Packing halls that fill bags and cartons still stack them onto pallets by hand, two shifts a day. The operators need a four-axis column palletizing robot that takes goods from a conveyor and builds stacks on 1,200 × 1,000 mm pallets to its left and right. Each hall fits its own pneumatic gripper, with its mounting face about 250 mm above the goods.

The robot stands on a concrete floor in dust from the bags. A fork truck brings it in and moves it when a line changes. Three-phase 380 V and air at 0.6 MPa are at hand, and the controls may stand in a separate cabinet. Fitters must be able to grease the robot and exchange its motors in the hall. We expect to build 120 a year.

| Need | Target or limit |
|---|---|
| Payload, gripper included | 80 kg |
| Rate at full payload | 450 cycles an hour, with 0.8 s of each cycle for gripping and release |
| Working distance from the robot's turning axis | 1,050 to 2,200 mm |
| Swing to each side of the conveyor | 130° |
| Angle at which goods are set down | any |
| Height of gripper mounting face above floor | 500 to 2,150 mm |
| Placing error at full reach | ±5 mm |
| Gripper interface | ISO 9409-1-125-6-M10 |
| Standing area on the floor | 950 × 950 mm |
| Clear height of the hall | 3,700 mm |
| Mass | 1,200 kg |
| Truck forks, each | 150 × 60 mm |
| Stop or power failure | arm must not sink; gripper stays shut |
| Dust | must not fall on the guides from the front |

---

**What the cycle asks**

450 cycles an hour is 8.0 s each. Gripping and release take 0.8 s, which leaves 7.2 s for a lift, a swing of some 85°, a set-down and the way back. I set the top speeds at 100°/s for the swing and 750 mm/s for the lift. The worst static case is the arm stretched out with 80 kg.

**Which part turns, and how the arm reaches**

A fixed column with a swinging arm on its carriage would put another rotary drive on the lift, and would load the guides from the side as it swings. I turn the whole column instead. The guides then always face the arm, and the drive with the most torque stays low.

For the radius, a sliding boom with 1,150 mm of stroke would stick out behind the column. Two arms of equal length L reach 2L stretched and 0.765L folded by 135°. With L = 1,225 mm that is 2,450 and 938 mm, which covers the brief at both ends. The forearm hangs under the inner arm, and the tool flange is the lowest thing on it. The wrist turns ±180°, so every set-down angle is within reach.

**Column and base**

The column is a 324 mm square S355 tube with a 6.35 mm wall. I estimate 167 kg for the carriage with the inner arm and 65 kg for forearm and wrist. The moment about the axis is then 9.81 × (80 × 2.45 + 65 × 1.79 + 167 × 0.56) = 4.0 kN m. That makes only about 7 MPa at the foot, where the hand hole takes 160 mm out of the back wall. Stiffness matters more. At the top of travel the column leans by ML/EI = 4.0 × 10⁶ × 2,347 / (2.1 × 10⁵ × 1.36 × 10⁸) = 0.33 mrad, or 0.8 mm at the flange. The width also gives room for two rails 220 mm apart outside and a counterweight inside.

The column stands on a slewing ring with 126 outer teeth of module 5. An 18-tooth pinion on the turntable runs round it, behind a 40:1 planetary gearbox. A 4.8 N m servo gives 4.8 × 40 × 7 = 1,344 N m, or 1,200 after losses, and 2,800 at peak. Top speed takes 4,670 rpm of the motor's 5,000, but the rated torque holds only to 3,000 rpm, or 64°/s. At peak the tooth force is 2,800 / 0.315 / cos 20° = 9.5 kN, close under the 10 kN that the gearbox shaft carries. In a power failure the brake alone gives as much and the shorted windings add to it, so the supplier must state what the shaft stands in such a stop.

The teeth have 0.3 mm of play at nominal centres. That would be 0.3 / 315 × 2,450 = 2.3 mm at the flange, so the gearbox mount has slots that let it slide 2 mm each way to close the mesh.

**Lifting behind a closed cover**

Loaded, the carriage and arms weigh 312 kg, or 3,060 N. A 4.8 N m motor through 20:1 on a 48 mm pinion radius gives 2,000 N, or 1,800 after losses, so it can't hold that all day. A stack of 15 steel plates, about 160 kg, hangs inside the column on two roller chains and leaves 1,500 N. Balancing the whole empty arm and half the payload would take 11 more plates, 280 mm of height. With the carriage at the top, only 219 mm is left under the plates, and the 130 mm above them at the other end is needed for an overrun.

I considered a ball screw. A 32 mm screw with 20 mm lead must turn at 2,250 rpm for 750 mm/s, but with 2 m between supports it whirls at about 15.1 × 10⁷ × 28 / 2,000² = 1,060 rpm. A C45 rack has no such limit.

Dust settles from the front, so a smooth sheet cover closes the front from 29 mm above the turntable up to the cap. A slit for the drive would let dust in, so the carriage reaches round both edges of the cover. The lift motor sits under the arm's root, and three gears of 37, 38 and 37 teeth carry its drive 225 mm sideways to the rack pinion. Cone locks hold the outer two. They grip with 380 N m, against 240 at peak and 300 from the brake. The steel stands about 8 mm clear of the cover's face, 3.4 mm clear of the splice plate behind it and 4.6 mm clear of its sides, and acetal buttons before and behind the face take any touch there.

The arm's moment at the carriage's front plate is 3.1 kN m, and about half goes through the side plate. Its two front dowels stand 235 mm apart, so each takes 1.6 / 0.235 = 6.8 kN, or 135 MPa in shear at Ø8. Dowel and reamed hole take up only hundredths of a millimetre, and holes drilled in separate pieces can't match that over such lengths. One pilot dowel hangs the plate. The other three holes are drilled and reamed through the plate into the piece behind it at assembly, and those pieces stay a set.

**Arms and joints**

Both arms are welded S355 boxes. At 120 a year, laser-cut plate and sawn tube need no patterns, and a length can still change. The inner arm is 130 mm wide and 211 mm deep at the root. Its stress is about 14 MPa at the Ø71 conduit hole. The floors that carry the reducers are machined after welding, because welding pulls them out of square.

The elbow motor could sit back at the column and drive by belt. It weighs 11.5 kg, so at 1.225 m it adds 17 kg m² to about 930. That isn't worth a stretching belt, so it stands in the elbow on a 100:1 cycloidal reducer whose own bearings carry the forearm. It gives 7.16 × 100 = 716 N m, or 600 after losses, at 120°/s. The wrist gives 2.39 × 50 = 120 N m, or 100 after losses. Each of these motors lifts off with its adapter while the reducer stays bolted.

**Cables**

The base turns less than a full turn, so a loose cable loop in the pedestal serves and no slip ring is needed. Sheet ducts keep the cables from the counterweight. A drag chain follows the carriage, and a conduit arches over the elbow. The air hose ends at a valve on the forearm, whose spring shuts the gripper when the power goes.

**Making, assembly and service**

Plates are laser cut, posts and bars sawn and milled, gears hobbed from 16MnCr5 and case-hardened. Motors, gearboxes, reducers, rails, slewing ring and chains are bought.

Pedestal, slewing ring and column go together first, on an open stand, and the base is then fitted out from below. Next come the base drive, rails, inner carriage, counterweight, sprocket head and cover, followed by the lift gears, arms and cables. Slotted shims set the column and the elbow axis plumb. Nipples feed the ring, guide blocks, lift gears, rack and reducers, and the cover comes off forwards in two lengths.

**Check against the brief**

- **Payload, 80 kg:** to be confirmed. The sections and drives worked out above carry it, but the tilting load on the elbow reducer's bearings, about 1.3 kN m, and that of an off-centre load on the wrist's are still to be cleared with the supplier. So are the loads on slewing ring and guide blocks.
- **Rate:** to be tested. For a harder cycle, with 155° between pick-up and pallet in the same 7.2 s, I estimate 1,130 N m r.m.s. at the base against 1,200 rated, and 1,670 N at the lift against 1,800. Those margins are thin for two shifts. The base also reaches 95°/s, past the 64 to which its rating holds, so its motor's heat must be worked out before release, and a larger motor fitted if it runs too hot.
- **Working distance:** met, 938 to 2,450 mm.
- **Swing:** met, 145° to each side.
- **Set-down angle:** met, a full turn.
- **Mounting face height:** met, 419 to 2,419 mm.
- **Placing error:** to be tested, with the base mesh closed up. The give of ring, guides, arms and reducers is to be added up first.
- **Gripper interface:** met, with six M10 on Ø125, the dowel hole, the Ø80 recess and the standard's Ø160 outside. The wrist reducer above is only Ø147. A flange of that size would save 0.6 kg, but leave a gripper 6.5 mm short of its seat all round.
- **Standing area:** met, 844 mm square. The drive's shelf sweeps about Ø955 above it, from 175 mm up. Twelve holes take M20 anchors, whose pull on the concrete isn't worked out yet.
- **Clear height:** met. The cap is at 3,200 mm. With the elbow folded at the top of travel, the conduit may rise to about 3,300.
- **Mass:** met by estimate, 1,012 to 1,052 kg, to be weighed.
- **Forks:** met for size. The sleeves are 197 × 89 mm inside. The arm draws the centre of gravity forwards, so the lift is to be tested with the arm folded and strapped. Folded, the arms alone draw it (65 × 0.83 + 167 × 0.56) / 1,030 = 0.14 m forwards, and rails, rack, cover and counterweight add 28 / 1,030 = 0.03 m. The sleeves end at 0.15 m, so without a strap the robot tips forwards on the forks. The front two sleeves then carry it all, 5.2 kN each at 124 mm from the column, whose wall has still to be worked out for that. An eye welded to the column's back, 1,980 mm above the floor, takes a strap down to the truck's fork carriage, to be tightened before the lift. Against tipping it needs 1,050 × 9.81 × 0.02 = 0.2 kN m, or 0.6 kN on a lever of at least 0.35 m. The centre of gravity is about level with the sleeves, so braking pushes the robot along the forks rather than over. At 2 m/s², and with no friction on the forks, that is 1,050 × 2 = 2.1 kN, or 4.2 kN in a strap that runs down at 60°. Eye and strap are therefore meant for 5 kN, at which the eye's 240 mm weld keeps the column's wall under about 150 MPa. With the carriage low, the drag chain hangs 189 mm in front of one pair of sleeves, and the fork tips must stop short of it.
- **Stop or power failure:** met for the arm. The lift brake holds 15 × 20 / 0.048 = 6,250 N, twice the loaded arm even without its chains. The gripper stays shut while there is air. A power failure can stop the hall's compressor too, so a non-return valve on the air inlet shuts in what the gripper and the 8 m of hose behind it hold. With the hall's air off, a button on the valve lets this air out by hand. If that hose tears, the valve can't help. This risk remains, so the halls must be asked for grippers that lock by a spring or by check valves of their own. How long the shut-in air holds 80 kg is to be tested with each gripper.
- **Dust:** met from the front. The cover is open at its sides, and the rack's teeth stand 10 mm out past its far side, so the guide blocks are sealed and the rack needs regular grease.
- **Greasing and motor exchange in the hall:** provided for, and to be tried on the first robot. The lift's brake comes off with its motor, and the empty arm outweighs the counterweight by about 70 kg, so the counterweight must first be pinned to the column.
- **Supplies:** 380 V feeds the separate cabinet, and a 10 mm hose takes the air. The cabinet is still to be designed.
- **120 a year:** the processes suit it; not costed.

Some weak spots remain. After an overrun the lift brake stops the carriage only about 4 mm short of its buffers, by estimate. They take 230 J if it closes late, but its closing time must be measured before release. The conduit's feet close from 600 to 240 mm as the elbow folds, so its bending life needs a test. The two dowels between gear case and pinion housing are drilled apart, so some pairs may need fitting. So are those between case and post, front plate and arm, and turntable and ring pad, at 130, 300 and 434 mm. The design must be changed before release, so that all these holes are reamed together at assembly or one of each pair is slotted. The pedestal's tray opens only from below, so renewing the whole cable loop means lifting the robot off its anchors or working through the connector window. That is only 70 mm high, so this way is still to be tried.

design.py (build123d, millimetres) builds the pieces and their assembly, and ends with product, the parts list, where each made piece names the folder of its shop programs. Its other words: bodies: what moves as one, the first standing still; joins: how the copies of a body hold; joints: a tree, each at 0 in the pose drawn; loops: pins that close a linkage; couples: gears, screws, belts and cables; cables: drawn only; order: each copy with the way it comes from, and how far; show: about six seconds of the product at work; stands: false if it is held, hung or bolted down; mounted: what a wall, door or bench holds; yearly: how many are made in a year; spec: the ratings, loads, sizes and flows of such a product; drives: what moves each axis; tools: tool points with their payload; tolerances: datums, sizes and fits that matter, by piece. Part 1 of 5:

FILE: design.py
"""Four-axis column palletizing robot: the column turns, a carriage climbs it, the forearm swings and the flange turns."""

import functools
import math

from build123d import *


# ---------------------------------------------------------------- stock and standards
T2, T3, T5, T6, T10, T13, T16, T19, T25 = 1.9, 3.04, 4.76, 6.35, 9.53, 12.7, 15.88, 19.05, 25.4  # sheet and plate
PITCH = {3: 0.5, 4: 0.7, 5: 0.8, 6: 1, 8: 1.25, 10: 1.5, 12: 1.75, 16: 2}
CLEAR = {3: 3.4, 4: 4.5, 5: 5.5, 6: 6.6, 8: 9, 10: 11, 12: 13.5, 16: 18}  # ISO 273
CAP_HEAD = {3: 5.5, 4: 7, 5: 8.5, 6: 10, 8: 13, 10: 16, 12: 18, 16: 24}  # ISO 4762
HEX_KEY = {3: 2.5, 4: 3, 5: 4, 6: 5, 8: 6, 10: 8, 12: 10, 16: 14}
SMALL_KEY = {4: 2.5, 5: 3, 6: 4, 8: 5}
BUTTON_HEAD = {4: 7.6, 5: 9.5, 6: 10.5, 8: 14}  # ISO 7380
NUT = {6: (10, 5.2), 12: (18, 10.8), 16: (24, 14.8)}  # ISO 4032: across flats, height
THIN_NUT = {12: 6, 16: 8}  # ISO 4035: height
WASHER = {10: (10.5, 20, 2)}  # ISO 7089: bore, outside, thickness
SHIM, SHIM_SLOT = (50, 50, 1), 13  # slotted levelling shim; its thickness is chosen at assembly
NIPPLE_STUD, NIPPLE_H, FITTING_D, FITTING_H, GREASE_TAP = 5.5, 10.5, 10, 14, 8  # DIN 71412 A grease nipples, and push-in fittings for 4 mm line
KEY = {19: (6, 6, 3.5), 20: (6, 6, 3.5), 24: (8, 7, 4), 32: (10, 8, 5)}  # DIN 6885: width, height, depth in the shaft
B6204, NUP205 = (20, 47, 14), (25, 52, 15)  # ball and roller bearing: bore, outside, width
JOURNAL_TIGHT = 0.01  # k5 under a bearing's inner ring
LEAD_IN, PILOT_PLAY, BACKLASH = 0.5, 0.06, 0.15


def ring_of(count, diameter, first=0):
    return [(diameter / 2 * math.cos(a), diameter / 2 * math.sin(a)) for a in (math.radians(first + 360 * k / count) for k in range(count))]


def corners(u, v, centre=(0, 0)):
    return [(centre[0] + a * u, centre[1] + b * v) for a in (-1, 1) for b in (-1, 1)]


def row_of(count, pitch, centre=0):
    return [centre + (k - (count - 1) / 2) * pitch for k in range(count)]


def polar(radius, angle):
    return radius * math.cos(math.radians(angle)), radius * math.sin(math.radians(angle))


# ---------------------------------------------------------------- axes
BASE_RANGE, LIFT_DOWN, LIFT_UP, ELBOW_RANGE, WRIST_RANGE = 145, 1215, 785, 135, 180
ELBOW_X, FOREARM_L, PAYLOAD = -1225, 1225, 80

# ---------------------------------------------------------------- base; heights from the floor
FLOOR_HALF, FLOOR_WAIST, FLOOR_EAR, FLOOR_R = 422, 385, 200, 30
FLOOR_OPENING, TRAY_D = 604, 602  # the cables' loop lies on the tray, which is screwed in from below once the base is fitted out
TRAY_TAB, TRAY_SCREW_R, TRAY_TAB_EDGE, TRAY_TAB_ANGLES = (38, 30), 288, 10, (45, 135, 225, 315)
ANCHOR_D, ANCHOR_OUT, ANCHOR_IN = 22, 387, 263  # for M20 floor anchors
PEDESTAL_HALF, WALL_L, WALL_H, DECK_FLAT = 325, 380, 132, 390
WALL_IN = PEDESTAL_HALF - T13
CORNER_L = (WALL_IN - WALL_L / 2) * math.sqrt(2)
CORNER_IN = (WALL_IN + WALL_L / 2) / math.sqrt(2)
DECK_Z = T19 + WALL_H
DECK_TOP = DECK_Z + T19
DECK_OPENING = 170
PANEL, PANEL_WINDOW, PANEL_Z = (360, 108), (326, 70), T19 + WALL_H / 2  # connector panel in the back wall
PANEL_SCREWS = [(y, z) for y in row_of(3, 168) for z in (-45, 45)]
SOCKET, SOCKET_CUTOUT, SOCKET_Y, SOCKET_SCREWS = (140, 43, 29), (112, 35), (-90, 90), corners(65, 16)  # size 24B bulkhead connectors
SOCKET_BACK, AIR_INLET_D, AIR_INLET_L = 18, 20, 20
HOSE_D, AIR_STEM_L, NON_RETURN, VENT_BUTTON = 10, 15, (22, 45), (10, 8)  # the non-return valve plugs into the air inlet
RING_MODULE, RING_TEETH, BASE_PINION_TEETH = 5, 126, 18  # slewing ring
RING_BORE, RING_RACE, RING_H, RING_STEP = 398, 500, 56, 10
RING_OUTER_CIRCLE, RING_INNER_CIRCLE = 566, 434
RING_OUTER_BOLTS, RING_NIPPLE = ring_of(24, RING_OUTER_CIRCLE, 7.5), [(RING_OUTER_CIRCLE / 2, 0)]
RING_INNER_HOLES = ring_of(24, RING_INNER_CIRCLE, 7.5)
RING_INNER_BOLTS = [p for p in RING_INNER_HOLES if min(abs(p[0]), abs(p[1])) < 100]  # those clear of the column
SEAT_OD, SEAT_ID, SEAT_H = 606, 526, 16  # faced on the welded pedestal
PAD_OD, PAD_ID, PAD_H, PAD_DOWELS = 470, 402, 16, ring_of(2, RING_INNER_CIRCLE, 45)  # a loose ring; shims on it set the column plumb
PILOT_EAR_W, PILOT_EAR_L, RING_PLAY = 40, 20, 0.2
RING_Z = DECK_TOP + SEAT_H
# The peg under the turntable passes a slow-down switch 40 degrees before the range's end, a limit switch 1 degree past it, and meets a buffer 2 degrees past it.
# The buffer takes 300 J. In a runaway at full speed and load (1400 J) the block then bends at 100 kN, by 14 degrees, and is renewed.
STOP_R, PEG_D, PEG_L = 152, 50.8, 83
STOP_X, STOP_BLOCK, STOP_Z, BASE_BUFFER, BASE_BUFFER_STUD = 133, (76.2, 25.4, 77), 42, (70, 45), 12
BARREL_D, BARREL_L, BARREL_PITCH, BARREL_GAP = 12, 50, 1, 2  # inductive switches, screwed up to the peg from below and backed off two turns
PEG_ANGLE = math.degrees(math.asin(PEG_D / 2 / STOP_R))
BASE_SWITCHES = [polar(STOP_R, 180 + s * (a + PEG_ANGLE)) for s in (-1, 1) for a in (BASE_RANGE - 40, BASE_RANGE + 1)]
LOOP_R, LOOP_START = 220, 45  # the cables make one loose turn in the pedestal
LOOP_CLAMP, LOOP_WINDOW, LOOP_SCREWS = (100, 24, 50), (66, 36), [(-42, 0), (42, 0)]
BASE_EARTH, EARTH_T, EARTH_L, EARTH_D, EARTH_WASHER_T = (200, -132), 0.8, 16, 5, 0.5  # ring terminal of an earth lead

# ---------------------------------------------------------------- turntable and column; heights from the turntable's top
TABLE_TOP = RING_Z + RING_H + PAD_H + SHIM[2] + T19
SKIRT_R, SKIRT_H, SHELF_HALF, SHELF_Y = 345, 103, 200, -435
SKIRT_IN = SKIRT_R - T2
TABLE_R = SKIRT_IN - 0.4
SKIRT_END = math.degrees(math.asin((SHELF_HALF + 0.5) / SKIRT_IN))
SHELF_LEG = 152
SHELF_FLOOR_R = 312  # the shelf is closed under the pinion
SKIRT_SCREW_ANGLES = row_of(7, 47, 90)
SHELF_SCREWS = [(x, -T19 / 2) for x in (-135, 135)]
BASE_DRIVE_Y = -RING_MODULE * (RING_TEETH + BASE_PINION_TEETH) / 2
TABLE_CABLE_D, TABLE_PINION_D, TABLE_SINK, TABLE_DOWEL_DEPTH = 110, 106, 12.5, 10
ACCESS_D, ACCESS_HOLES = 24, [polar(RING_OUTER_CIRCLE / 2, a) for a in (20, 100)]  # as the column turns, one or the other passes over each of the ring's outer screws and its nipple
TEETH_NIPPLE = [polar(RING_MODULE * RING_TEETH / 2, -60)]  # greases the ring's teeth beside the pinion
CLAMP, CLAMP_WINDOW, CLAMP_SCREWS = (170, 60, 20), (62, 40), [(-70, 0), (70, 0)]  # holds the cables on the turntable, inside the column
BASE_MOUNT, BASE_MOUNT_Y, BASE_MOUNT_SCREWS = (200, 170), 13, corners(80, 63, (0, 13))
COLUMN_W, COLUMN_H, COLUMN_R = 323.85, 2917, 12.7  # square tube, wall 6.35
HALF, INSIDE = COLUMN_W / 2, COLUMN_W / 2 - T6
GUSSET_X, GUSSET_FOOT, GUSSET_H = 141, 68, 503
SLEEVE, SLEEVE_WALL, SLEEVE_R, SLEEVE_X, SLEEVE_Z, SLEEVE_SCREWS = (114, 222.25, 114.3), T13, T19, 97, 914, corners(33, 23)
BACKING = 104  # a square pad behind each sleeve takes its threads
PORT_PLATE, PORT_Z, PORT_X, PORT_D, PORT_SCREWS = (104, 66), 418, (-23, 23), 20, corners(44, 25)
PORT_WINDOW = (78, 32)
LOCK_PAD, LOCK_X, LOCK_Z, LOCK_D = 52, -72, 2262, 17  # a fitter's pin through it holds the counterweight by its top plate
STRAP_EYE, STRAP_EYE_TIP, STRAP_EYE_Z, STRAP_HOLE_X, STRAP_HOLE_D = (60, 240), 70, 1700, 32, 30  # on the column's back, for a strap of 5 kN to the truck's fork carriage
CAP_FRONT, CAP_BACK = -268, 172
COVER_X, COVER_HALF, COVER_Z = -257, 170, 29
COVER_L = (COLUMN_H - COVER_Z) / 2  # two lengths, screwed together level with the carriage; each comes off forwards once the carriage is run off it
SPLICE, SPLICE_SCREWS = (220, 120), [(y, z) for y in row_of(3, 95) for z in (-48, -12)]
COVER_NEAR = 72  # ends short of the column, to let the carriage's cheek pass
COVER_FAR, COVER_SCREW_Z = 24, 41
FOOT, FOOT_Y, FOOT_SCREW_X = (44, 30, 54), (-150, 150), 30  # two angles hold the cover's lower end
COVER_TOP, COVER_TOP_SCREWS = (36, 320), [(18, -120), (18, 120)]
CHAIN_NOTCH, OPENING_R = (34, 186), 10
CABLE_SLOT, CABLE_SLOT_Z = (80, 44), 1100
DUCT, DUCT_FLANGE, DUCT_Z, NEAR_DUCT_L, FAR_DUCT_L = (88, 48), 20, 110, 370, 1060  # keep the cables from the counterweight
PLUG_WELD_D, PLUG_WELDS = 10, [(x, z) for x in (-56, 56) for z in (420, 780, 1150)]
HAND_HOLE, HAND_HOLE_Z, HAND_COVER, HAND_COVER_SCREWS = (160, 110), 90, (200, 150), corners(90, 62)  # in the column's back
SWITCH_HOLE, SWITCH_HOLE_D, COLUMN_EARTH = (45, 22), 25, (-100, 1140)

# guides and rack
RAIL, RAIL_Y, RAIL_Z, RAIL_PITCH, RAIL_SINK = (29, 34, 2640), 110, 1340, 80, 12  # size 35 profile rail
RAIL_SCREWS = row_of(33, RAIL_PITCH)
BLOCK, BLOCK_GAP, BLOCK_SCREWS = (55, 70, 112), 7.5, corners(25, 25)
STRIP_L, NEAR_STRIP, FAR_STRIP = 2650, (-131, 47.625), (85, 88.9)  # first edge and width
STRIP_SEAT, STRIP_SHOULDER = 11, 6  # milled from 19 mm bar, which leaves 8 mm for the tube's bow
RAIL_X = -HALF - STRIP_SEAT
MODULE, LIFT_PINION_TEETH, GEAR_TEETH, IDLER_TEETH = 3, 32, 37, 38
IDLER_Y = MODULE * (GEAR_TEETH + IDLER_TEETH) / 2
PINION_Y = 2 * IDLER_Y
RACK_W, RACK_H, RACK_TEETH, RACK_SINK, RACK_SCREW_IN = 31.75, 28.575, 238, 10, 10.5
RACK_PITCH = math.pi * MODULE
RACK_L = RACK_TEETH * RACK_PITCH
RACK_BACK = PINION_Y - MODULE * LIFT_PINION_TEETH / 2 + MODULE - RACK_H
LIFT_Z = 1447  # the lift motor's axis
RACK_Z = LIFT_Z - 142.5 * RACK_PITCH
RACK_SCREWS = row_of(19, 120, RACK_L / 2)
# From 750 mm/s the brake stops the carriage 73 mm past the lower switch and 61 past the upper, its closing time counted: short of the buffers, which take 230 J if it fails.
LIFT_BUFFER, BUFFER_STUD, BUFFER_X, BUFFER_SEAT = (50, 45), 16, -195, (63, 50.8, 50.8)
TRIP, TOP_OVERTRAVEL = 5, 70  # from the range's end to its limit switch, and to the upper buffer; the lower buffer stands on the turntable, 82 away
SWITCH, SWITCH_SCREWS, SWITCH_SINK, SWITCH_Y, HOME_Z = (50, 25, 10), [(-17, -7), (-17, 7)], 4.2, -12, 340  # flat inductive switch

# counterweight
CHAIN_X, CHAIN_Y, CHAIN_PITCH, CHAIN_ROLLER, SPROCKET_TEETH = -200, 45, 15.875, 10.16, 31  # ISO 606 10B-1
SPROCKET_R = CHAIN_PITCH / 2 / math.sin(math.pi / SPROCKET_TEETH)
SPROCKET_X, SPROCKET_Z, SPROCKET_W, SPROCKET_L, SPROCKET_HUB = CHAIN_X + SPROCKET_R, 2820, 9, 24.5, 50
SPROCKET_TIP = SPROCKET_R + 3.5
HEAD_Y, HEAD_H = CHAIN_Y - SPROCKET_W / 2 + SPROCKET_L, 152.4
HEAD_L, HEAD_PLATE_Y = 280, HEAD_Y + T25 / 2  # screwed to the front wall, and free at the back
HEAD_SHAFT_D, HEAD_SCREW_Z, HEAD_CAP_X = 28, (-130, -30), (-60, 110)
WEIGHT_X, WEIGHT_PLATES = CHAIN_X + 2 * SPROCKET_R, 15
WEIGHT_HALF, WEIGHT_NOTCH, WEIGHT_TAIL, WEIGHT_R = 145, (116, 50), 80, 8  # 10 mm clear of walls and ducts; the short tail brings its centre of gravity under the chains
WEIGHT_H, WEIGHT_TOP = WEIGHT_PLATES * T25, 2600  # with the carriage at its lowest: it may rise 130 more, and an overrun throws it 111
WEIGHT_Z = WEIGHT_TOP - WEIGHT_H - LIFT_DOWN
TIES, TIE_L, ANCHOR_NUT_ROOM = [(x, 0) for x in row_of(2, 130, WEIGHT_X)], 420, 24
SHOE_D, SHOE_H, SHOE_LEAD, SHOE_PLAY = 68, 20, 3, 1.5  # eight acetal discs run in the tube's corners
SHOES = corners(INSIDE - SHOE_PLAY - SHOE_D / 2, INSIDE - SHOE_PLAY - SHOE_D / 2)
ANCHOR_HEAD, ANCHOR_SHANK, ANCHOR_OUT_L = (18, 12, 30), 68, 14

# ---------------------------------------------------------------- carriage; heights from the lift motor's axis
CARRIAGE_LOW, CARRIAGE_HIGH = -105, 335
CARRIAGE_H, CARRIAGE_MID = CARRIAGE_HIGH - CARRIAGE_LOW, (CARRIAGE_HIGH + CARRIAGE_LOW) / 2
CARRIAGE_ROW = row_of(7, 65, CARRIAGE_MID)
BLOCK_Z = row_of(2, CARRIAGE_H - BLOCK[2], CARRIAGE_MID)
INNER_X, INNER_HALF, INNER_WINDOW, INNER_SCREW_Y = RAIL_X - BLOCK[0], 163.5, (230, 190), 154.5
INNER_ROW = row_of(6, 65, CARRIAGE_MID)
CHEEK_IN, CHEEK_T, CHEEK_DEPTH, CHEEK_TOE = 146, 28.575, 63.5, 15
SIDE_Y = CHEEK_IN + CHEEK_T
FRONT_X = COVER_X - 8  # the carriage's front stands clear of the closed cover
SLIDER_D, SLIDER_H, SLIDER_HOLE, SLIDER_SEAT, SLIDER_Y = 24, 6.5, 6, 5, (-132, 132)  # acetal buttons before and behind the cover keep it off the steel
INNER_SLIDERS, CASE_SLIDERS, FRONT_SLIDERS = ([(y, z) for y in SLIDER_Y for z in levels] for levels in (row_of(2, 130, CARRIAGE_MID), [-70], [257]))
POST, POST_IN = (53.975, 47), RAIL_Y + BLOCK[1] / 2  # its milled face bears on the far blocks, which places the pinion against the rack
POST_Y = POST_IN + POST[1]
POST_SCREW_Y, FRONT_SCREW_Z = 183, (145, 245, 280, 315)  # most of them high up, where the arm pulls, and clear of the shims' way in
GREASE_X, GREASE_Z, BLOCK_PORT = FRONT_X + 45.5, (130, 165, 100, 195), [(-42, 0)]  # four nipples in the post feed the guide blocks
SIDE_ROWS = (FRONT_X - T16 / 2, INNER_X + CHEEK_DEPTH - CHEEK_TOE / 2)
FRONT_DOWELS = [(SIDE_ROWS[0], z) for z in (90, 325)]
CHEEK_DOWEL, PILOT_DOWEL = ([(SIDE_ROWS[1], z)] for z in row_of(2, 325, CARRIAGE_MID))  # the side plate hangs on the upper one while it is screwed on
SIDE_DOWELS = FRONT_DOWELS + CHEEK_DOWEL + PILOT_DOWEL  # carry the arm's moment, m6 in H7
CASE_DOWELS, DOWEL_DEPTH = [(POST_SCREW_Y, z) for z in (-76, 53.5)], 12  # place the gear case on the post, and carry the lifting force
LUG, LUG_SCREW_Y = (53.975, 120, 38.1), row_of(4, 18)  # chain lug above, striker below
LUG_Z = (CARRIAGE_LOW + LUG[2] / 2, CARRIAGE_HIGH - LUG[2] / 2)
CASE_T, CASE_H, CASE_END, POCKET_D, POCKET_DEPTH, CASE_HOLE = 34.925, 177.8, 297, 122, 24, 46  # gears round the cover's far edge, packed with grease
CASE_TOP, CASE_X = CARRIAGE_LOW + CASE_H, FRONT_X - CASE_T
LID_HALF, LID_START, CONE_RECESS, LID_SEAL_T = 72, 88, 7.5, 3  # lid, mount and housing go on with flange sealant; a foam strip shuts the gap in which the mount slides
LID_LONG_SCREWS, LID_SCREWS, CASE_SCREW = [(POST_SCREW_Y, z) for z in (-62, 65)], [(285, z) for z in (-60, 60)], [(POST_SCREW_Y, -90)]
LIFT_MOUNT_Y, LIFT_MOUNT_SCREWS = (-95, 86), corners(72, 58)
JACK_Y, JACK_L, JACK_SCREW_Z, JACK_SET_Z, JACK_SET_H = -127, 136, (-48, 48), (-22, 22), 6
GEAR_W, GEAR_HUB_L, GEAR_GAP = 20, 8, 2
CONE, CONE_SCREWS, CONE_SINK, CONE_ROOM = (25, 50, 20), ring_of(9, 37.5), 17.5, 56  # cone locking assembly in each transfer gear
GEAR_X = CASE_X + GEAR_GAP  # the gears' front faces
SPACER_D, SPACER_L, IDLER_SPIGOT = 32, CASE_T - GEAR_GAP - GEAR_W - GEAR_HUB_L, 16
IDLER_BORE, IDLER_TIGHT = NUP205[1] - 0.025, 0.04  # N7, as the outer ring turns
IDLER_COLLAR = POCKET_DEPTH - NUP205[2] - SPACER_L
IDLER_LIP = IDLER_COLLAR - GEAR_GAP
HOUSING, HOUSING_Y, HOUSING_BORE_L, HOUSING_SCREWS, HOUSING_DOWELS = (57.5, 88.9, 127), -31.75, 47, corners(21, 35), [(0, -36), (0, 36)]
GUARD, GUARD_Y, GUARD_ROOM, GUARD_SCREWS, GUARD_SINK = (38.1, 101.6, 127), -41.6, (106, 33), [(48, -52), (48, 52)], 10  # over the lift pinion
BEARING_GAP = HOUSING_BORE_L - 2 * NUP205[2]
PINION_NECK, PINION_W, PINION_SEAL = 13, 28, (SPACER_D, 45, 7)
PINION_JOURNAL = FRONT_X + HOUSING_BORE_L - GEAR_X + GEAR_GAP
END_WASHER_D, END_WASHER_T = 42, 6
ROOT_X, ROOT_HALF, ROOT_LOW = FRONT_X - T16 - SHIM[2] - T19, 165, 74  # a shim at each screw sets the elbow's axis plumb
ROOT_SCREWS = [(y, z) for y in (-125, 125) for z in row_of(3, 105, 205)]
ROOT_DOWELS = [(y, 152) for y in (-150, 150)]

# ---------------------------------------------------------------- inner arm; heights from the lift motor's axis
ARM_HALF, ARM_TOP, ARM_ROOT_LOW, ARM_TIP_LOW, ARM_CREST, ARM_CREST_X = 65, 292, 81, 120, 333, -770
ARM_IN, CREST_TIP = ARM_HALF - T6, 3
ARM_HOLE, ARM_HOLE_D, CREST_HOLES = (-362, 223), 25, [(-380, 311), (-341, 311)]
ARM_RIB_Z, ARM_RIB_L, ARM_RIB_W, RIB_TIP = (135, 273), 238, 66, 8
ARM_SLOT, ARM_SLOT_AT, ARM_EARTH = (120, 44), (-380, 168), (-520, 168)  # cable entry
CUP_D, CUP_WALL, CUP_LOW, CUP_H = 254, 9.525, 114, 183
WELD_BEVEL, FLOOR_PROUD = 7, 1  # each cup's floor is welded in a groove from below and then faced; the elbow's stands proud of its sawn tube
ARM_TIP_X = ELBOW_X + math.sqrt((CUP_D / 2) ** 2 - ARM_IN**2)
ARM_SLOPE = math.degrees(math.atan2(ARM_TIP_LOW - ARM_ROOT_LOW, ROOT_X - ARM_TIP_X))
HATCH, HATCH_X, HATCH_WINDOW, HATCH_SCREWS = (74, 100), -1052, (44, 66), corners(29, 42)
CONDUIT_D, CONDUIT_R, CONDUIT_X, CONDUIT_Z = 66, 300, -962, 353
CONDUIT_HOLE = 71  # for a grommet that grips the conduit
TRACK, TRACK_WALL, TRACK_R, TRACK_X, TRACK_Y = (55, 140), 8, 212.5, -157.5, 265  # enclosed drag chain
TRACK_LINKS, TRACK_PIN, TRACK_END_L = (9, 8, 6), 16, 100  # links in its fixed leg, bend and moving leg
TRACK_TURN, TRACK_BEND_Z = 180 / TRACK_LINKS[1], 2247
TRACK_PITCH = 2 * TRACK_R * math.sin(math.radians(TRACK_TURN / 2))
TRACK_FIXED_Z = TRACK_BEND_Z - TRACK_LINKS[0] * TRACK_PITCH - TRACK_END_L
TRACK_MOVING_Z = TRACK_BEND_Z - TRACK_LINKS[2] * TRACK_PITCH - TRACK_END_L - LIFT_Z
BRACKET_H, BRACKET_FOOT, BRACKET_BEND, BRACKET_FOOT_SCREWS, TRACK_SCREW_Y = 64, 62, 6, [(42, 16), (42, 48)], (-45, 45)

# ---------------------------------------------------------------- forearm; from the elbow's axis at the forearm's mid height
FOREARM_Z, FOREARM_HALF, FOREARM_H, HUB_H = 24, 66, 114, 145
FOREARM_IN = FOREARM_HALF - T5
WRIST_D, WRIST_WALL = 196.85, 6.35
FOREARM_RIB_Z, HUB_RIB_L, HUB_RIB_TOE, WRIST_RIB_L, WRIST_RIB_TOE = (-42, 42), 485, 28, 332, 25
HAT, HAT_X, HAT_SCREWS = (228, 102, 46), -974, corners(95, 58)
HAT_SLOT, HAT_SLOT_X, FOREARM_EARTH = (90, 70), -912, (-992, 9.75)
BOARD, BOARD_AT, BOARD_SCREWS, STANDOFF_H = (80, 50, 1.6), (-1020, -20), corners(35, 20), 8  # tool board
BOARD_SOCKET_Y, BOARD_VALVE_Y = (7, -7), 17
VALVE, VALVE_AT, VALVE_SCREWS = (100, 27, 18), (-1025, 28), [(-5, -8), (35, 8)]
SENSOR_D, SENSOR_H, SENSOR_PORTS = 11, 14, [(-38, -7), (-26, 7)]  # pressure switches on the valve's outlets
HUB_HOLE, HUB_DRAINS = 80, ring_of(4, 210)  # the drains let out what falls in at the elbow's gap
# A peg under the elbow meets a buffer in the hub 2 degrees past the range. In a runaway at full speed and load (385 J) the peg then bends at 36 kN,
# stops the forearm by 150 degrees, short of the carriage, and is renewed.
ELBOW_PEG_R, ELBOW_PEG_D, ELBOW_PEG_L, ELBOW_PEG_TIGHT = 100, 20, 39, 0.05
HUB_STOP, HUB_BUFFER, HUB_BUFFER_STUD = (19.05, 31.75, 23), (20, 25), 10
HUB_STOP_ANGLE = ELBOW_RANGE + 2 + math.degrees(math.asin((HUB_BUFFER[1] + ELBOW_PEG_D / 2) / ELBOW_PEG_R))
FLANGE_D, FLANGE_T = 160, 25
TOOL_RECESS, TOOL_BOLTS, TOOL_DOWEL = (80, 8), ring_of(6, 125, 30), [polar(62.5, 180)]  # ISO 9409-1-125-6-M10
FLANGE_HOLE, FLANGE_DOWEL, FLANGE_DOWEL_PLAY = 18, [(17, 0)], 0.03  # the dowel is tight in the reducer and a slip fit in the flange

# ---------------------------------------------------------------- drives
# Servo motors: frame, length, corner, pilot, bolt circle, screw, shaft and its length, plugs' height.
BASE_MOTOR = dict(frame=110, length=149, corner=6, pilot=95, circle=130, screw=8, shaft=19, reach=40, plug_z=85)
LIFT_MOTOR = dict(BASE_MOTOR, length=180, plug_z=50)
ELBOW_MOTOR = dict(frame=142, length=196, corner=11, pilot=130, circle=165, screw=10, shaft=24, reach=50, plug_z=58)
WRIST_MOTOR = dict(frame=80, length=135, corner=5, pilot=70, circle=90, screw=6, shaft=19, reach=35, plug_z=25)
MOTOR_PILOT_H, PLUG_D, PLUG_L, PLUG_Y = 3, 23, 17, (-18, 18)  # M23 sockets
MOTOR_PLUG, PLUG_THREAD = (27, 65), 9  # in the cups, the plugs reach through a window into the arm; fingers turn their rings from above
GEARBOX_W, GEARBOX_FLANGE, GEARBOX_FLANGE_T, GEARBOX_L, GEARBOX_ADAPTER_L, GEARBOX_SCALLOP = 110, 124, 12, 110, 70, 21
GEARBOX_PILOT, GEARBOX_BOLTS = (80, 5), ring_of(4, 130, 45)
BASE_SHAFT = dict(d=32, nose=35, length=57.5, keyed=True)
LIFT_SHAFT = dict(d=25, nose=T10 + GEAR_GAP - GEAR_HUB_L, length=GEAR_W + GEAR_HUB_L + GEAR_GAP, keyed=False)
BASE_PINION_W, BASE_PINION_L, BASE_PINION_HUB, BASE_PINION_SINK = 50, 78, 64, 20
BASE_RATIO, LIFT_RATIO, ELBOW_RATIO, WRIST_RATIO = 40, 20, 100, 50
# Cycloidal joints, from the cup's lower end: only the case's flange shows
ELBOW = dict(motor=ELBOW_MOTOR, cup=CUP_D - 2 * CUP_WALL, plate=T25, floor=22.5, flange=244, flange_t=16, bolts=ring_of(12, 208, 15), bolt=8,
             spigot=130, spigot_h=36, body=176, body_h=38, output=150, output_h=44, output_bolts=ring_of(12, 120, 15), output_bolt=10,
             input=40, seal=(40, 55, 8), adapter=(228, 14, 190, 60), adapter_bolts=ring_of(6, 208, 30), window=(90, 56),
             case_screw=35, adapter_screw=25, motor_screw=45, motor_sink=30, screw_seal=0)
WRIST = dict(motor=WRIST_MOTOR, cup=WRIST_D - 2 * WRIST_WALL, plate=T19, floor=16, flange=147, flange_t=16, bolts=ring_of(12, 132, 15), bolt=6,
             spigot=110, spigot_h=40, body=0, body_h=16, output=100, output_h=20.5, output_bolts=ring_of(8, 62, 22.5), output_bolt=6,
             input=30, seal=(30, 42, 7), adapter=(146, 10, 120, 63), adapter_bolts=ring_of(4, 132), window=(82, 40),
             case_screw=30, adapter_screw=20, motor_screw=40, motor_sink=7.5, screw_seal=1)
OUTPUT_RECESS, FLOOR_PLAY, O_RING_CORD, SEAL_BELOW, SET_SCREW_BELOW = 3, 0.4, 3, 22, 30
GREASE_ANGLE, GUN_HOLE_D = 60, 20  # a hole in each cup lets the grease gun on the reducer's nipple; the old grease leaves by a plug in the output

# ---------------------------------------------------------------- features
WAYS = {"+X": (1, 0, 0), "-X": (-1, 0, 0), "+Y": (0, 1, 0), "-Y": (0, -1, 0), "+Z": (0, 0, 1), "-Z": (0, 0, -1)}
ON_FLOOR = (Align.CENTER, Align.CENTER, Align.MIN)
_holes = []


def piece(make):
    """Builds a piece once, and keeps the list of its holes with it."""

    @functools.cache
    @functools.wraps(make)
    def build():
        _holes.clear()
        part = make()
        part.holes = tuple(_holes)
        return part

    return build


def facing(way, level, points):
    """Places on a face that looks along way and lies at level; points give the two other coordinates."""
    k = "XYZ".index(way[1])
    return [Plane((*p[:k], level, *p[k:]), z_dir=WAYS[way]).location for p in points]


def turned(profile):
    """A face to revolve about Z, from (diameter, z) points."""
    return Plane.XZ * Face(Wire.make_polygon([(d / 2, z) for d, z in profile]))


def hole(kind, places, profile, **sizes):
    with Locations(*places):
        add(Solid.revolve(turned([(0, 0), *profile, (0, profile[-1][1])]), 360, Axis.Z), mode=Mode.SUBTRACT)
    _holes.extend(dict(kind=kind, at=tuple(p.position), along=tuple(-Plane(p).z_dir), **sizes) for p in places)


def drill(places, d, depth, blind=False):
    hole("drill", places, [(d, 0), (d, -depth)], d=d, depth=depth, blind=blind)


def tap(places, size, depth, blind=False, pitch=None):
    hole("tap", places, [(size, 0), (size, -depth)], d=size, depth=depth, blind=blind, pitch=pitch or PITCH[size])


def ream(places, d, depth, blind=False, lead=LEAD_IN):
    hole("ream", places, [(d + 2 * lead, 0), (d, -lead), (d, -depth)], d=d, depth=depth, blind=blind, head=d + 2 * lead)


def match_ream(places, d, depth, blind=False):
    """Drilled and reamed at assembly, through one piece into the next; only the first has a lead-in."""
    mouth = [(d, 0)] if blind else [(d + 2 * LEAD_IN, 0), (d, -LEAD_IN)]
    hole("match", places, [*mouth, (d, -depth)], d=d, depth=depth, blind=blind, head=mouth[0][0])


def counterbore(places, size, depth, sink):
    d, head = CLEAR[size], CAP_HEAD[size] + 1
    hole("counterbore", places, [(head, 0), (head, -sink), (d, -sink), (d, -depth)], d=d, depth=depth, blind=False, head=head, sink=sink)


def countersink(places, size, depth):
    d, head = CLEAR[size], 2.24 * size  # ISO 10642
    hole("countersink", places, [(head, 0), (d, (d - head) / 2), (d, -depth)], d=d, depth=depth, blind=False, head=head)


def bore(places, d, depth):
    hole("bore", places, [(d + 2 * LEAD_IN, 0), (d, -LEAD_IN), (d, -depth)], d=d, depth=depth, blind=True)


def pocket(places, d, depth, blind=False):
    hole("pocket", places, [(d, 0), (d, -depth)], d=d, depth=depth, blind=blind)


def keyway(shaft, z0, z1):
    """The hub's keyway, towards +X."""
    with Locations((0, 0, z0)):
        Box(keyway_top(shaft), KEY[shaft][0], z1 - z0, align=(Align.MIN, Align.CENTER, Align.MIN), mode=Mode.SUBTRACT)


def keyway_top(shaft):
    return shaft / 2 + KEY[shaft][1] - KEY[shaft][2] + 0.3


def key_outline(shaft, z, length):
    """The outline of a round-ended key, on the floor of its seat in the shaft."""
    with BuildSketch(Plane.YZ.offset(shaft / 2 - KEY[shaft][2])) as outline:
        with Locations((0, z)):
            SlotOverall(length, KEY[shaft][0], rotation=90)
    return outline.sketch


def gear_outline(module, teeth):
    """Involute teeth of 20 degrees with rounded roots, the first on +X."""
    pressure = math.radians(20)
    pitch = module * teeth / 2
    base, root, tip = pitch * math.cos(pressure), pitch - 1.25 * module, pitch + module
    involute = lambda a: math.tan(a) - a
    half = lambda r: math.degrees((math.pi * module / 2 - BACKLASH) / (2 * pitch) + involute(pressure) - involute(math.acos(min(base / r, 1))))
    foot, step = root + 0.64 * module, 360 / teeth
    start, toe = max(base, foot), min(half(root) + math.degrees(0.45 * module / root), 0.48 * step)
    radii = [start + (tip - start) * f for f in (0, 0.15, 0.4, 0.7, 1)]
    edges = []
    for k in range(teeth):
        a = k * step
        for side in (-1, 1):
            edges.append(Edge.make_spline([Vector(polar(r, a + side * half(r))) for r in radii]))
            edges.append(Edge.make_bezier(polar(root, a + side * toe), polar(root, a + side * half(root)), polar(foot, a + side * half(foot))))
            if base > foot:
                edges.append(Edge.make_line(polar(foot, a + side * half(foot)), polar(base, a + side * half(base))))
        edges.append(Edge.make_three_point_arc(polar(tip, a - half(tip)), polar(tip, a), polar(tip, a + half(tip))))
        edges.append(Edge.make_three_point_arc(polar(root, a + toe), polar(root, a + step / 2), polar(root, a + step - toe)))
    return Face(Wire(edges))


def tube_profile(outside, inside, length, edge=LEAD_IN):
    return [(inside + 2 * edge, 0), (outside - 2 * edge, 0), (outside, edge), (outside, length - edge), (outside - 2 * edge, length),
            (inside + 2 * edge, length), (inside, length - edge), (inside, edge)]


def stepped(d, z, way):
    """A bore's mouth with its lead-in; the bore runs the given way along Z."""
    return [(d + 2 * LEAD_IN, z), (d, z + way * LEAD_IN)]


def revolved(profile):
    with BuildPart() as part:
        revolve(turned(profile), Axis.Z)
    return part.part


def sawn_tube(d, wall, length):
    with BuildPart() as tube:
        with BuildSketch():
            Circle(d / 2)
            Circle(d / 2 - wall, mode=Mode.SUBTRACT)
        extrude(amount=length)
    return tube.part


def moved(points, du=0, dv=0):
    return [(u + du, v + dv) for u, v in points]


# ================================================================ base
LOOP_CLAMP_AT = Rot(0, 0, LOOP_START) * Pos(LOOP_R, 0, 0)
TRAY_SCREWS = [polar(TRAY_SCREW_R, a) for a in TRAY_TAB_ANGLES]


@piece
def make_floor_plate():
    inner = FLOOR_HALF - FLOOR_EAR
    ear = [(FLOOR_WAIST, inner - (FLOOR_HALF - FLOOR_WAIST)), (FLOOR_HALF, inner), (FLOOR_HALF, FLOOR_HALF)]
    ear += [(y, x) for x, y in ear[1::-1]]
    anchors = corners(ANCHOR_OUT, ANCHOR_OUT) + corners(ANCHOR_OUT, ANCHOR_IN) + corners(ANCHOR_IN, ANCHOR_OUT)
    with BuildPart() as plate:
        with BuildSketch() as outline:
            Polygon(*[Vector(p).rotate(Axis.Z, a) for a in (0, 90, 180, 270) for p in ear], align=None)
            fillet(outline.vertices().sort_by_distance((0, 0, 0))[-4:], FLOOR_R)
            Circle(FLOOR_OPENING / 2, mode=Mode.SUBTRACT)
        extrude(amount=T19)
        drill(facing("+Z", T19, anchors), ANCHOR_D, T19)
    return plate.part


@piece
def make_tray():
    with BuildPart() as tray:
        Cylinder(TRAY_D / 2, T2, align=ON_FLOOR)
        drill(facing("-Z", 0, TRAY_SCREWS), CLEAR[5], T2)
    return tray.part


@piece
def make_tray_tab():
    with BuildPart() as tab:
        with Locations((-TRAY_TAB_EDGE, 0, 0)):
            Box(*TRAY_TAB, T5, align=(Align.MIN, Align.CENTER, Align.MIN))
        tap(facing("-Z", 0, [(0, 0)]), 5, T5)
    return tab.part


def pedestal_plate(length):
    with BuildPart() as plate:
        with BuildSketch(Plane.YZ):
            Rectangle(length, WALL_H)
        extrude(amount=T13)
    return plate.part


@piece
def make_pedestal_wall():
    return pedestal_plate(WALL_L)


@piece
def make_pedestal_corner():
    return pedestal_plate(CORNER_L)


@piece
def make_pedestal_back():
    with BuildPart() as wall:
        with BuildSketch(Plane.YZ):
            Rectangle(WALL_L, WALL_H)
            RectangleRounded(*PANEL_WINDOW, 8, mode=Mode.SUBTRACT)
        extrude(amount=T13)
        tap(facing("+X", T13, PANEL_SCREWS), 5, T13)
    return wall.part


@piece
def make_deck():
    with BuildPart() as deck:
        with BuildSketch() as outline:
            Rectangle(2 * PEDESTAL_HALF, 2 * PEDESTAL_HALF)
            chamfer(outline.vertices(), PEDESTAL_HALF - DECK_FLAT / 2)
            Circle(DECK_OPENING / 2, mode=Mode.SUBTRACT)
        extrude(amount=T19)
        tap(facing("-Z", 0, BASE_SWITCHES), BARREL_D, T19, pitch=BARREL_PITCH)
        tap([LOOP_CLAMP_AT * p for p in facing("-Z", 0, LOOP_SCREWS)], 6, 12, blind=True)
        tap(facing("-Z", 0, [BASE_EARTH]), 4, 8, blind=True)
    return deck.part


def ring_seat(outside, inside, height, pilot, first=0):
    """A seat for one of the slewing rings. Facing leaves the tips of its four ears standing, as the ring's pilot."""
    with BuildPart() as seat:
        with BuildSketch():
            Circle(outside / 2)
            Circle(inside / 2, mode=Mode.SUBTRACT)
            with PolarLocations(pilot / 2 - PILOT_EAR_L, 4, first):
                Rectangle((inside - pilot) / 2 + PILOT_EAR_L + 5, PILOT_EAR_W, align=(Align.MIN, Align.CENTER))
        extrude(amount=T19)
        with BuildSketch(Plane.XY.offset(height)):
            Circle(outside / 2)
            Circle((pilot - RING_PLAY) / 2, mode=Mode.SUBTRACT)
        extrude(amount=T19 - height, mode=Mode.SUBTRACT)
        drill(facing("+Z", T19, ring_of(4, pilot - PILOT_EAR_L, first)), CLEAR[6], T19)
    return seat.part


@piece
def make_ring_seat():
    with BuildPart() as seat:
        add(ring_seat(SEAT_OD, SEAT_ID, SEAT_H, RING_RACE))
        tap(facing("+Z", SEAT_H, RING_OUTER_BOLTS), 12, SEAT_H)
    return seat.part


@piece
def make_connector_panel():
    with BuildPart() as panel:
        with BuildSketch(Plane.YZ):
            RectangleRounded(*PANEL, 5)
            with Locations(*[(y, 0) for y in SOCKET_Y]):
                Rectangle(SOCKET_CUTOUT[0] + 1, SOCKET_CUTOUT[1] + 1, mode=Mode.SUBTRACT)
        extrude(amount=T5)
        drill(facing("+X", T5, PANEL_SCREWS), CLEAR[5], T5)
        drill(facing("+X", T5, [(0, 0)]), 16.5, T5)
        tap(facing("+X", T5, [p for y in SOCKET_Y for p in moved(SOCKET_SCREWS, y)]), 4, T5)
    return panel.part


@piece
def make_socket():
    with BuildPart() as socket:
        with BuildSketch(Plane.YZ):
            RectangleRounded(*SOCKET[:2], 4)
        extrude(amount=4)
        with BuildSketch(Plane.YZ):
            RectangleRounded(SOCKET_CUTOUT[0] + 8, SOCKET[1], 4)
        extrude(amount=SOCKET[2])
        with BuildSketch(Plane.YZ):
            Rectangle(*SOCKET_CUTOUT)
        extrude(amount=-SOCKET_BACK)
        with BuildSketch(Plane.YZ.offset(SOCKET[2])):
            RectangleRounded(*SOCKET_CUTOUT, 3)
        extrude(amount=-12, mode=Mode.SUBTRACT)
        drill(facing("+X", 4, SOCKET_SCREWS), CLEAR[4], 4)
    return socket.part


@piece
def make_air_inlet():
    with BuildPart() as union:
        with BuildSketch():
            RegularPolygon(AIR_INLET_D / 2, 6, major_radius=False)
        extrude(amount=6)
        revolve(turned([(0, -SOCKET_BACK), (16, -SOCKET_BACK), (16, 0), (18, 0), (18, AIR_INLET_L), (0, AIR_INLET_L)]), Axis.Z)
        Hole(4)
        drill(facing("+Z", AIR_INLET_L, [(0, 0)]), HOSE_D, AIR_STEM_L + 1, blind=True)
    return union.part


@piece
def make_non_return_valve():
    """Keeps the gripper's air in if the hall's compressor stops; its button lets that air out by hand."""
    d, length = NON_RETURN
    with BuildPart() as valve:
        revolve(turned([(0, -AIR_STEM_L), (HOSE_D, -AIR_STEM_L), (HOSE_D, 0), (d, 0), (d, length), (0, length)]), Axis.Z)
        with Locations(*facing("+X", d / 2 - 2, [(0, length / 2)])):
            Cylinder(VENT_BUTTON[0] / 2, VENT_BUTTON[1] + 2, align=ON_FLOOR)
        drill(facing("+Z", length, [(0, 0)]), HOSE_D, AIR_STEM_L, blind=True)
        drill(facing("-Z", -AIR_STEM_L, [(0, 0)]), 7, AIR_STEM_L, blind=True)
    return valve.part


def thin_nut(d):
    with BuildPart() as nut:
        with BuildSketch():
            RegularPolygon(NUT[d][0] / 2, 6, major_radius=False)
            Circle(d / 2, mode=Mode.SUBTRACT)
        extrude(amount=THIN_NUT[d])
    return nut.part


RING_TONGUE = [(0, 20), (8, 24), (8, 32), (0, 36)]


@piece
def make_slewing_outer():
    with BuildPart() as ring:
        extrude(gear_outline(RING_MODULE, RING_TEETH), RING_H - RING_STEP, dir=(0, 0, 1))
        revolve(turned([(0, 0), (RING_RACE, 0), *[(RING_RACE + d, z) for d, z in RING_TONGUE], (RING_RACE, RING_H), (0, RING_H)]), Axis.Z, mode=Mode.SUBTRACT)
        drill(facing("+Z", RING_H - RING_STEP, RING_OUTER_BOLTS), CLEAR[12], RING_H - RING_STEP)
        tap(facing("+Z", RING_H - RING_STEP, RING_NIPPLE), 6, GREASE_TAP, blind=True)
    return ring.part


@piece
def make_slewing_inner():
    race = RING_RACE - 0.1
    with BuildPart() as ring:
        revolve(turned([(RING_BORE, RING_STEP), (race, RING_STEP), *[(race + d, z) for d, z in RING_TONGUE], (race, RING_H), (RING_BORE, RING_H)]), Axis.Z)
        tap(facing("+Z", RING_H, RING_INNER_HOLES), 12, 28, blind=True)
    return ring.part


@piece
def make_stop_block():
    with BuildPart() as block:
        Box(*STOP_BLOCK, align=ON_FLOOR)
        tap(stop_faces()[:1], 10, STOP_BLOCK[1])
    return block.part


def stop_faces():
    return facing("-Y", -STOP_BLOCK[1] / 2, [(0, STOP_Z)]) + facing("+Y", STOP_BLOCK[1] / 2, [(0, STOP_Z)])


@piece
def make_base_buffer():
    return studded_cylinder(*BASE_BUFFER, 10, BASE_BUFFER_STUD)


@functools.cache
def nipple(size):
    with BuildPart() as part:
        with BuildSketch():
            RegularPolygon((size + 1) / 2, 6, major_radius=False)
        extrude(amount=3.5)
        revolve(turned([(0, -NIPPLE_STUD), (size, -NIPPLE_STUD), (size, 0), (4.5, 0), (4.5, 6), (6.5, 7.5), (6.5, 8.5), (4, NIPPLE_H), (0, NIPPLE_H)]), Axis.Z)
        Hole(1)
    return part.part


@piece
def make_line_fitting():
    with BuildPart() as fitting:
        add(studded_cylinder(FITTING_D, FITTING_H, 6, NIPPLE_STUD))
        Hole(2)
    return fitting.part


def grease_way(place, depth):
    """A drilled way for grease, tapped M6 at its mouth."""
    drill(place, 5, depth)
    tap(place, 6, GREASE_TAP, blind=True)


@piece
def make_shim():
    """Slides in along -X, round a slackened screw."""
    with BuildPart() as shim:
        with BuildSketch():
            RectangleRounded(*SHIM[:2], 3)
            with Locations((-SHIM[0] / 2, 0)):
                SlotCenterToCenter(SHIM[0], SHIM_SLOT, mode=Mode.SUBTRACT)
        extrude(amount=SHIM[2])
    return shim.part


@piece
def make_barrel_switch():
    return revolved([(0, -BARREL_L), (BARREL_D, -BARREL_L), (BARREL_D, -1), (BARREL_D - 2, 0), (0, 0)])


@piece
def make_loop_clamp():
    with BuildPart() as clamp:
        with BuildSketch(Plane.XZ):
            with Locations((0, -LOOP_CLAMP[2] / 2)):
                Rectangle(LOOP_CLAMP[0], LOOP_CLAMP[2])
                RectangleRounded(*LOOP_WINDOW, 4, mode=Mode.SUBTRACT)
        extrude(amount=LOOP_CLAMP[1] / 2, both=True)
        drill(facing("-Z", -LOOP_CLAMP[2], LOOP_SCREWS), CLEAR[6], LOOP_CLAMP[2])
    return clamp.part


@piece
def make_earth_terminal():
    with BuildPart() as terminal:
        with BuildSketch():
            Circle(4)
            Rectangle(EARTH_L, 4, align=(Align.MIN, Align.CENTER))
            Circle(2.15, mode=Mode.SUBTRACT)
        extrude(amount=EARTH_T)
        with BuildSketch(Plane.YZ.offset(EARTH_L)):
            with Locations((0, EARTH_D / 2 + 0.2)):
                Circle(EARTH_D / 2)
        extrude(amount=-9)
    return terminal.part


@piece
def make_earth_washer():
    return sawn_tube(8, 1.85, EARTH_WASHER_T)


@piece
def make_switch():
    with BuildPart() as switch:
        with BuildSketch():
            RectangleRounded(*SWITCH[:2], 2)
        extrude(amount=SWITCH[2])
        counterbore(facing("+Z", SWITCH[2], SWITCH_SCREWS), 4, SWITCH[2], SWITCH_SINK)
    return switch.part


# ================================================================ turntable and column
LOWEST, HIGHEST = LIFT_Z + CARRIAGE_LOW - LIFT_DOWN, LIFT_Z + CARRIAGE_HIGH + LIFT_UP  # the carriage's lugs, at the ends of its range
LIFT_SWITCH_Z = (LOWEST - TRIP, HOME_Z, HIGHEST + TRIP)
LIFT_SWITCHES = [Plane((-HALF, SWITCH_Y, z), x_dir=(0, -1, 0), z_dir=(-1, 0, 0)).location for z in LIFT_SWITCH_Z]
FOOT_HOLES = [(COVER_X + T2 + FOOT_SCREW_X, y) for y in FOOT_Y]
HEAD_HOLES = [(y, COLUMN_H + z) for y in (-HEAD_PLATE_Y, HEAD_PLATE_Y) for z in HEAD_SCREW_Z]
CAP_HOLES = [(x, y) for x in HEAD_CAP_X for y in (-HEAD_PLATE_Y, HEAD_PLATE_Y)] + moved(COVER_TOP_SCREWS, COVER_X + T2)
TRACK_OUT = TRACK_R + TRACK[0] / 2
BUFFER_SEAT_Z = HIGHEST + TOP_OVERTRAVEL + LIFT_BUFFER[1]


def round_skirt_places(radius):
    return [Rot(0, 0, a) * p for a in SKIRT_SCREW_ANGLES for p in facing("+X", radius, [(0, -T19 / 2)])]


@piece
def make_turntable():
    with BuildPart() as table:
        with BuildSketch() as outline:
            Circle(TABLE_R)
            Rectangle(2 * (SHELF_HALF - T2), -SHELF_Y - T2, align=(Align.CENTER, Align.MAX))
            fillet(outline.vertices().group_by(Axis.Y)[0], 4)
            Circle(TABLE_CABLE_D / 2, mode=Mode.SUBTRACT)
            with Locations((0, BASE_DRIVE_Y)):
                Circle(TABLE_PINION_D / 2, mode=Mode.SUBTRACT)
        extrude(amount=-T19)
        counterbore(facing("+Z", 0, RING_INNER_BOLTS), 12, T19, TABLE_SINK)
        ream(facing("-Z", -T19, PAD_DOWELS), 10, TABLE_DOWEL_DEPTH, blind=True)
        drill(facing("+Z", 0, ACCESS_HOLES), ACCESS_D, T19)
        tap(facing("+Z", 0, [*moved(BASE_MOUNT_SCREWS, 0, BASE_DRIVE_Y), (BUFFER_X, 0)]), 10, T19)
        tap(facing("+Z", 0, FOOT_HOLES), 8, T19)
        tap(facing("+Z", 0, CLAMP_SCREWS + TEETH_NIPPLE), 6, T19)
        tap(round_skirt_places(TABLE_R) + facing("-Y", SHELF_Y + T2, SHELF_SCREWS), 5, 11, blind=True)
    return table.part


@piece
def make_cable_clamp():
    with BuildPart() as clamp:
        with BuildSketch():
            RectangleRounded(*CLAMP[:2], 8)
            RectangleRounded(*CLAMP_WINDOW, 4, mode=Mode.SUBTRACT)
        extrude(amount=CLAMP[2])
        drill(facing("+Z", CLAMP[2], CLAMP_SCREWS), CLEAR[6], CLAMP[2])
    return clamp.part

@piece
def make_ring_pad():
    with BuildPart() as pad:
        add(ring_seat(PAD_OD, PAD_ID, PAD_H, RING_BORE, first=45))
        drill(facing("+Z", PAD_H, RING_INNER_BOLTS), CLEAR[12], PAD_H)
        ream(facing("-Z", 0, [(x, -y) for x, y in PAD_DOWELS]), 10, PAD_H)
    return pad.part


@piece
def make_stop_peg():
    with BuildPart() as peg:
        Cylinder(PEG_D / 2, PEG_L, align=ON_FLOOR)
    return peg.part


@piece
def make_round_skirt():
    with BuildPart() as skirt:
        revolve(turned([(2 * SKIRT_IN, 0), (2 * SKIRT_R, 0), (2 * SKIRT_R, -SKIRT_H), (2 * SKIRT_IN, -SKIRT_H)]).rotate(Axis.Z, SKIRT_END - 90), Axis.Z, 360 - 2 * SKIRT_END)
        drill(round_skirt_places(SKIRT_R), CLEAR[5], T2 + 0.5)
    return skirt.part


def folded(path, t, radius):
    """The section of a sheet that is folded square at each corner of path; the metal lies left of path."""
    left = lambda a, b: (Vector(b) - Vector(a)).normalized().rotate(Axis.Z, 90) * t
    sides = [left(a, b) for a, b in zip(path, path[1:])]
    other = [Vector(p) + n for p, n in zip(path, [sides[0], *(m + n for m, n in zip(sides, sides[1:])), sides[-1]])]
    with BuildSketch() as section:
        Polygon(*path, *other[::-1], align=None)
        for p, q, m, n in zip(path[1:], other[1:], sides, sides[1:]):
            outer, inner = (p, q) if m.cross(n).Z > 0 else (q, p)
            fillet(section.vertices().sort_by_distance(Vector(outer))[0], radius + t)
            fillet(section.vertices().sort_by_distance(Vector(inner))[0], radius)
    return section.sketch


SHELF_PATH = [(-SHELF_HALF, SHELF_LEG), (-SHELF_HALF, 0), (SHELF_HALF, 0), (SHELF_HALF, SHELF_LEG)]


@piece
def make_shelf_skirt():
    with BuildPart() as skirt:
        extrude(folded(SHELF_PATH, T2, T2), SKIRT_H, dir=(0, 0, -1))
        drill(facing("-Y", 0, SHELF_SCREWS), CLEAR[5], T2)
    return skirt.part


@piece
def make_shelf_floor():
    with BuildPart() as floor:
        with BuildSketch() as outline:
            with Locations((0, SHELF_Y + T2)):
                Rectangle(2 * (SHELF_HALF - T2), SHELF_LEG - T2, align=(Align.CENTER, Align.MIN))
            fillet(outline.vertices().group_by(Axis.Y)[0], 4)
            Circle(SHELF_FLOOR_R, mode=Mode.SUBTRACT)
        extrude(amount=T2)
    return floor.part


@piece
def make_column():
    with BuildPart() as column:
        with BuildSketch():
            RectangleRounded(COLUMN_W, COLUMN_W, COLUMN_R)
            RectangleRounded(COLUMN_W - 2 * T6, COLUMN_W - 2 * T6, COLUMN_R - T6, mode=Mode.SUBTRACT)
        extrude(amount=COLUMN_H)
        with BuildSketch(Plane.YZ.offset(-HALF)):
            with Locations((-CHAIN_Y, COLUMN_H), (CHAIN_Y, COLUMN_H)):
                RectangleRounded(CHAIN_NOTCH[0], 2 * CHAIN_NOTCH[1], OPENING_R)
        extrude(amount=T6, mode=Mode.SUBTRACT)
        with BuildSketch(Plane.YZ.offset(HALF)):
            with Locations((0, HAND_HOLE_Z)):
                RectangleRounded(*HAND_HOLE, 2 * OPENING_R)
        extrude(amount=-T6, mode=Mode.SUBTRACT)
        with BuildSketch(Plane.XZ.offset(HALF)):
            with Locations((0, PORT_Z)):
                RectangleRounded(*PORT_WINDOW, OPENING_R)
        extrude(amount=-T6, mode=Mode.SUBTRACT)
        with BuildSketch(Plane.XZ.offset(-HALF)):
            with Locations((0, CABLE_SLOT_Z)):
                RectangleRounded(*CABLE_SLOT, OPENING_R)
        extrude(amount=T6, mode=Mode.SUBTRACT)
        drill(facing("-Y", -HALF, [(LOCK_X, LOCK_Z)]) + facing("+Y", HALF, [(LOCK_X, LOCK_Z)]), LOCK_D, T6)
        drill(facing("+Y", HALF, PLUG_WELDS), PLUG_WELD_D, T6)
        drill(facing("-X", -HALF, HEAD_HOLES), CLEAR[10], T6)
        tap(facing("+X", HALF, moved(HAND_COVER_SCREWS, 0, HAND_HOLE_Z)), 5, T6)
        drill(facing("-X", -HALF, [SWITCH_HOLE]), SWITCH_HOLE_D, T6)
        tap(facing("-Y", -HALF, moved(PORT_SCREWS, 0, PORT_Z)) + [s * p for s in LIFT_SWITCHES for p in facing("+Z", 0, SWITCH_SCREWS)], 4, T6)
        tap(facing("+Y", HALF, moved(BRACKET_FOOT_SCREWS, TRACK_X + TRACK_OUT, TRACK_FIXED_Z)), 6, T6)
        tap(facing("+Y", HALF, [COLUMN_EARTH]), 4, T6)
    return column.part


@piece
def make_sleeve_backing():
    with BuildPart() as plate:
        with BuildSketch(Plane.XZ):
            Rectangle(BACKING, BACKING)
        extrude(amount=-T13)
        tap(facing("+Y", T13, SLEEVE_SCREWS), 10, T13)
    return plate.part


_duct_side = [(DUCT[0] / 2 + DUCT_FLANGE, 0), (DUCT[0] / 2, 0), (DUCT[0] / 2, DUCT[1])]
DUCT_PATH = [(-x, y) for x, y in _duct_side] + _duct_side[::-1]


def duct(length):
    with BuildPart() as part:
        extrude(folded(DUCT_PATH, T2, T2), length, dir=(0, 0, 1))
    return part.part


@piece
def make_near_duct():
    return duct(NEAR_DUCT_L)


@piece
def make_far_duct():
    return duct(FAR_DUCT_L)


@piece
def make_hand_cover():
    with BuildPart() as cover:
        with BuildSketch(Plane.YZ):
            RectangleRounded(*HAND_COVER, 8)
        extrude(amount=T3)
        drill(facing("+X", T3, HAND_COVER_SCREWS), CLEAR[5], T3)
    return cover.part


def rib(length, width):
    """A tapering rib: its long edge on X, its wide end on Y."""
    with BuildPart() as part:
        with BuildSketch():
            Polygon((0, 0), (length, 0), (length, RIB_TIP), (0, width), align=None)
        extrude(amount=T10 / 2, both=True)
    return part.part


@piece
def make_gusset():
    return rib(GUSSET_H, GUSSET_FOOT)


@piece
def make_lock_pad():
    with BuildPart() as pad:
        with BuildSketch():
            Rectangle(LOCK_PAD, LOCK_PAD)
        extrude(amount=T16)
        drill(facing("+Z", T16, [(0, 0)]), LOCK_D, T16)
    return pad.part


@piece
def make_strap_eye():
    """Upright on the column's back; its long edge is welded to the wall."""
    out, height = STRAP_EYE
    with BuildPart() as eye:
        with BuildSketch(Plane.XZ):
            Polygon((0, -height / 2), (out, -STRAP_EYE_TIP / 2), (out, STRAP_EYE_TIP / 2), (0, height / 2), align=None)
        extrude(amount=T13 / 2, both=True)
        drill(facing("+Y", T13 / 2, [(STRAP_HOLE_X, 0)]), STRAP_HOLE_D, T13)
    return eye.part


NEAR_SEATS = [(NEAR_STRIP[0], -RAIL_Y + RAIL[1] / 2)]
FAR_SEATS = [(FAR_STRIP[0], RAIL_Y + RAIL[1] / 2 + 2), (RACK_BACK, sum(FAR_STRIP))]


def rail_strip(first, width, seats, screws):
    """A bar on the column's front. Both are milled in one clamping of the welded tube; what is left standing is a shoulder for rail or rack."""
    with BuildPart() as strip:
        with Locations((0, first, 0)):
            Box(STRIP_SEAT + STRIP_SHOULDER, width, STRIP_L, align=(Align.MAX, Align.MIN, Align.CENTER))
        for y0, y1 in seats:
            with Locations((-STRIP_SEAT, y0, 0)):
                Box(STRIP_SHOULDER, y1 - y0, STRIP_L, align=(Align.MAX, Align.MIN, Align.CENTER), mode=Mode.SUBTRACT)
        tap(facing("-X", -STRIP_SEAT, screws), 8, STRIP_SEAT)
    return strip.part


@piece
def make_near_strip():
    return rail_strip(*NEAR_STRIP, NEAR_SEATS, [(-RAIL_Y, z) for z in RAIL_SCREWS])


@piece
def make_far_strip():
    return rail_strip(*FAR_STRIP, FAR_SEATS, [(RAIL_Y, z) for z in RAIL_SCREWS] + [(RACK_BACK + RACK_SCREW_IN, RACK_Z - RAIL_Z + z) for z in RACK_SCREWS])
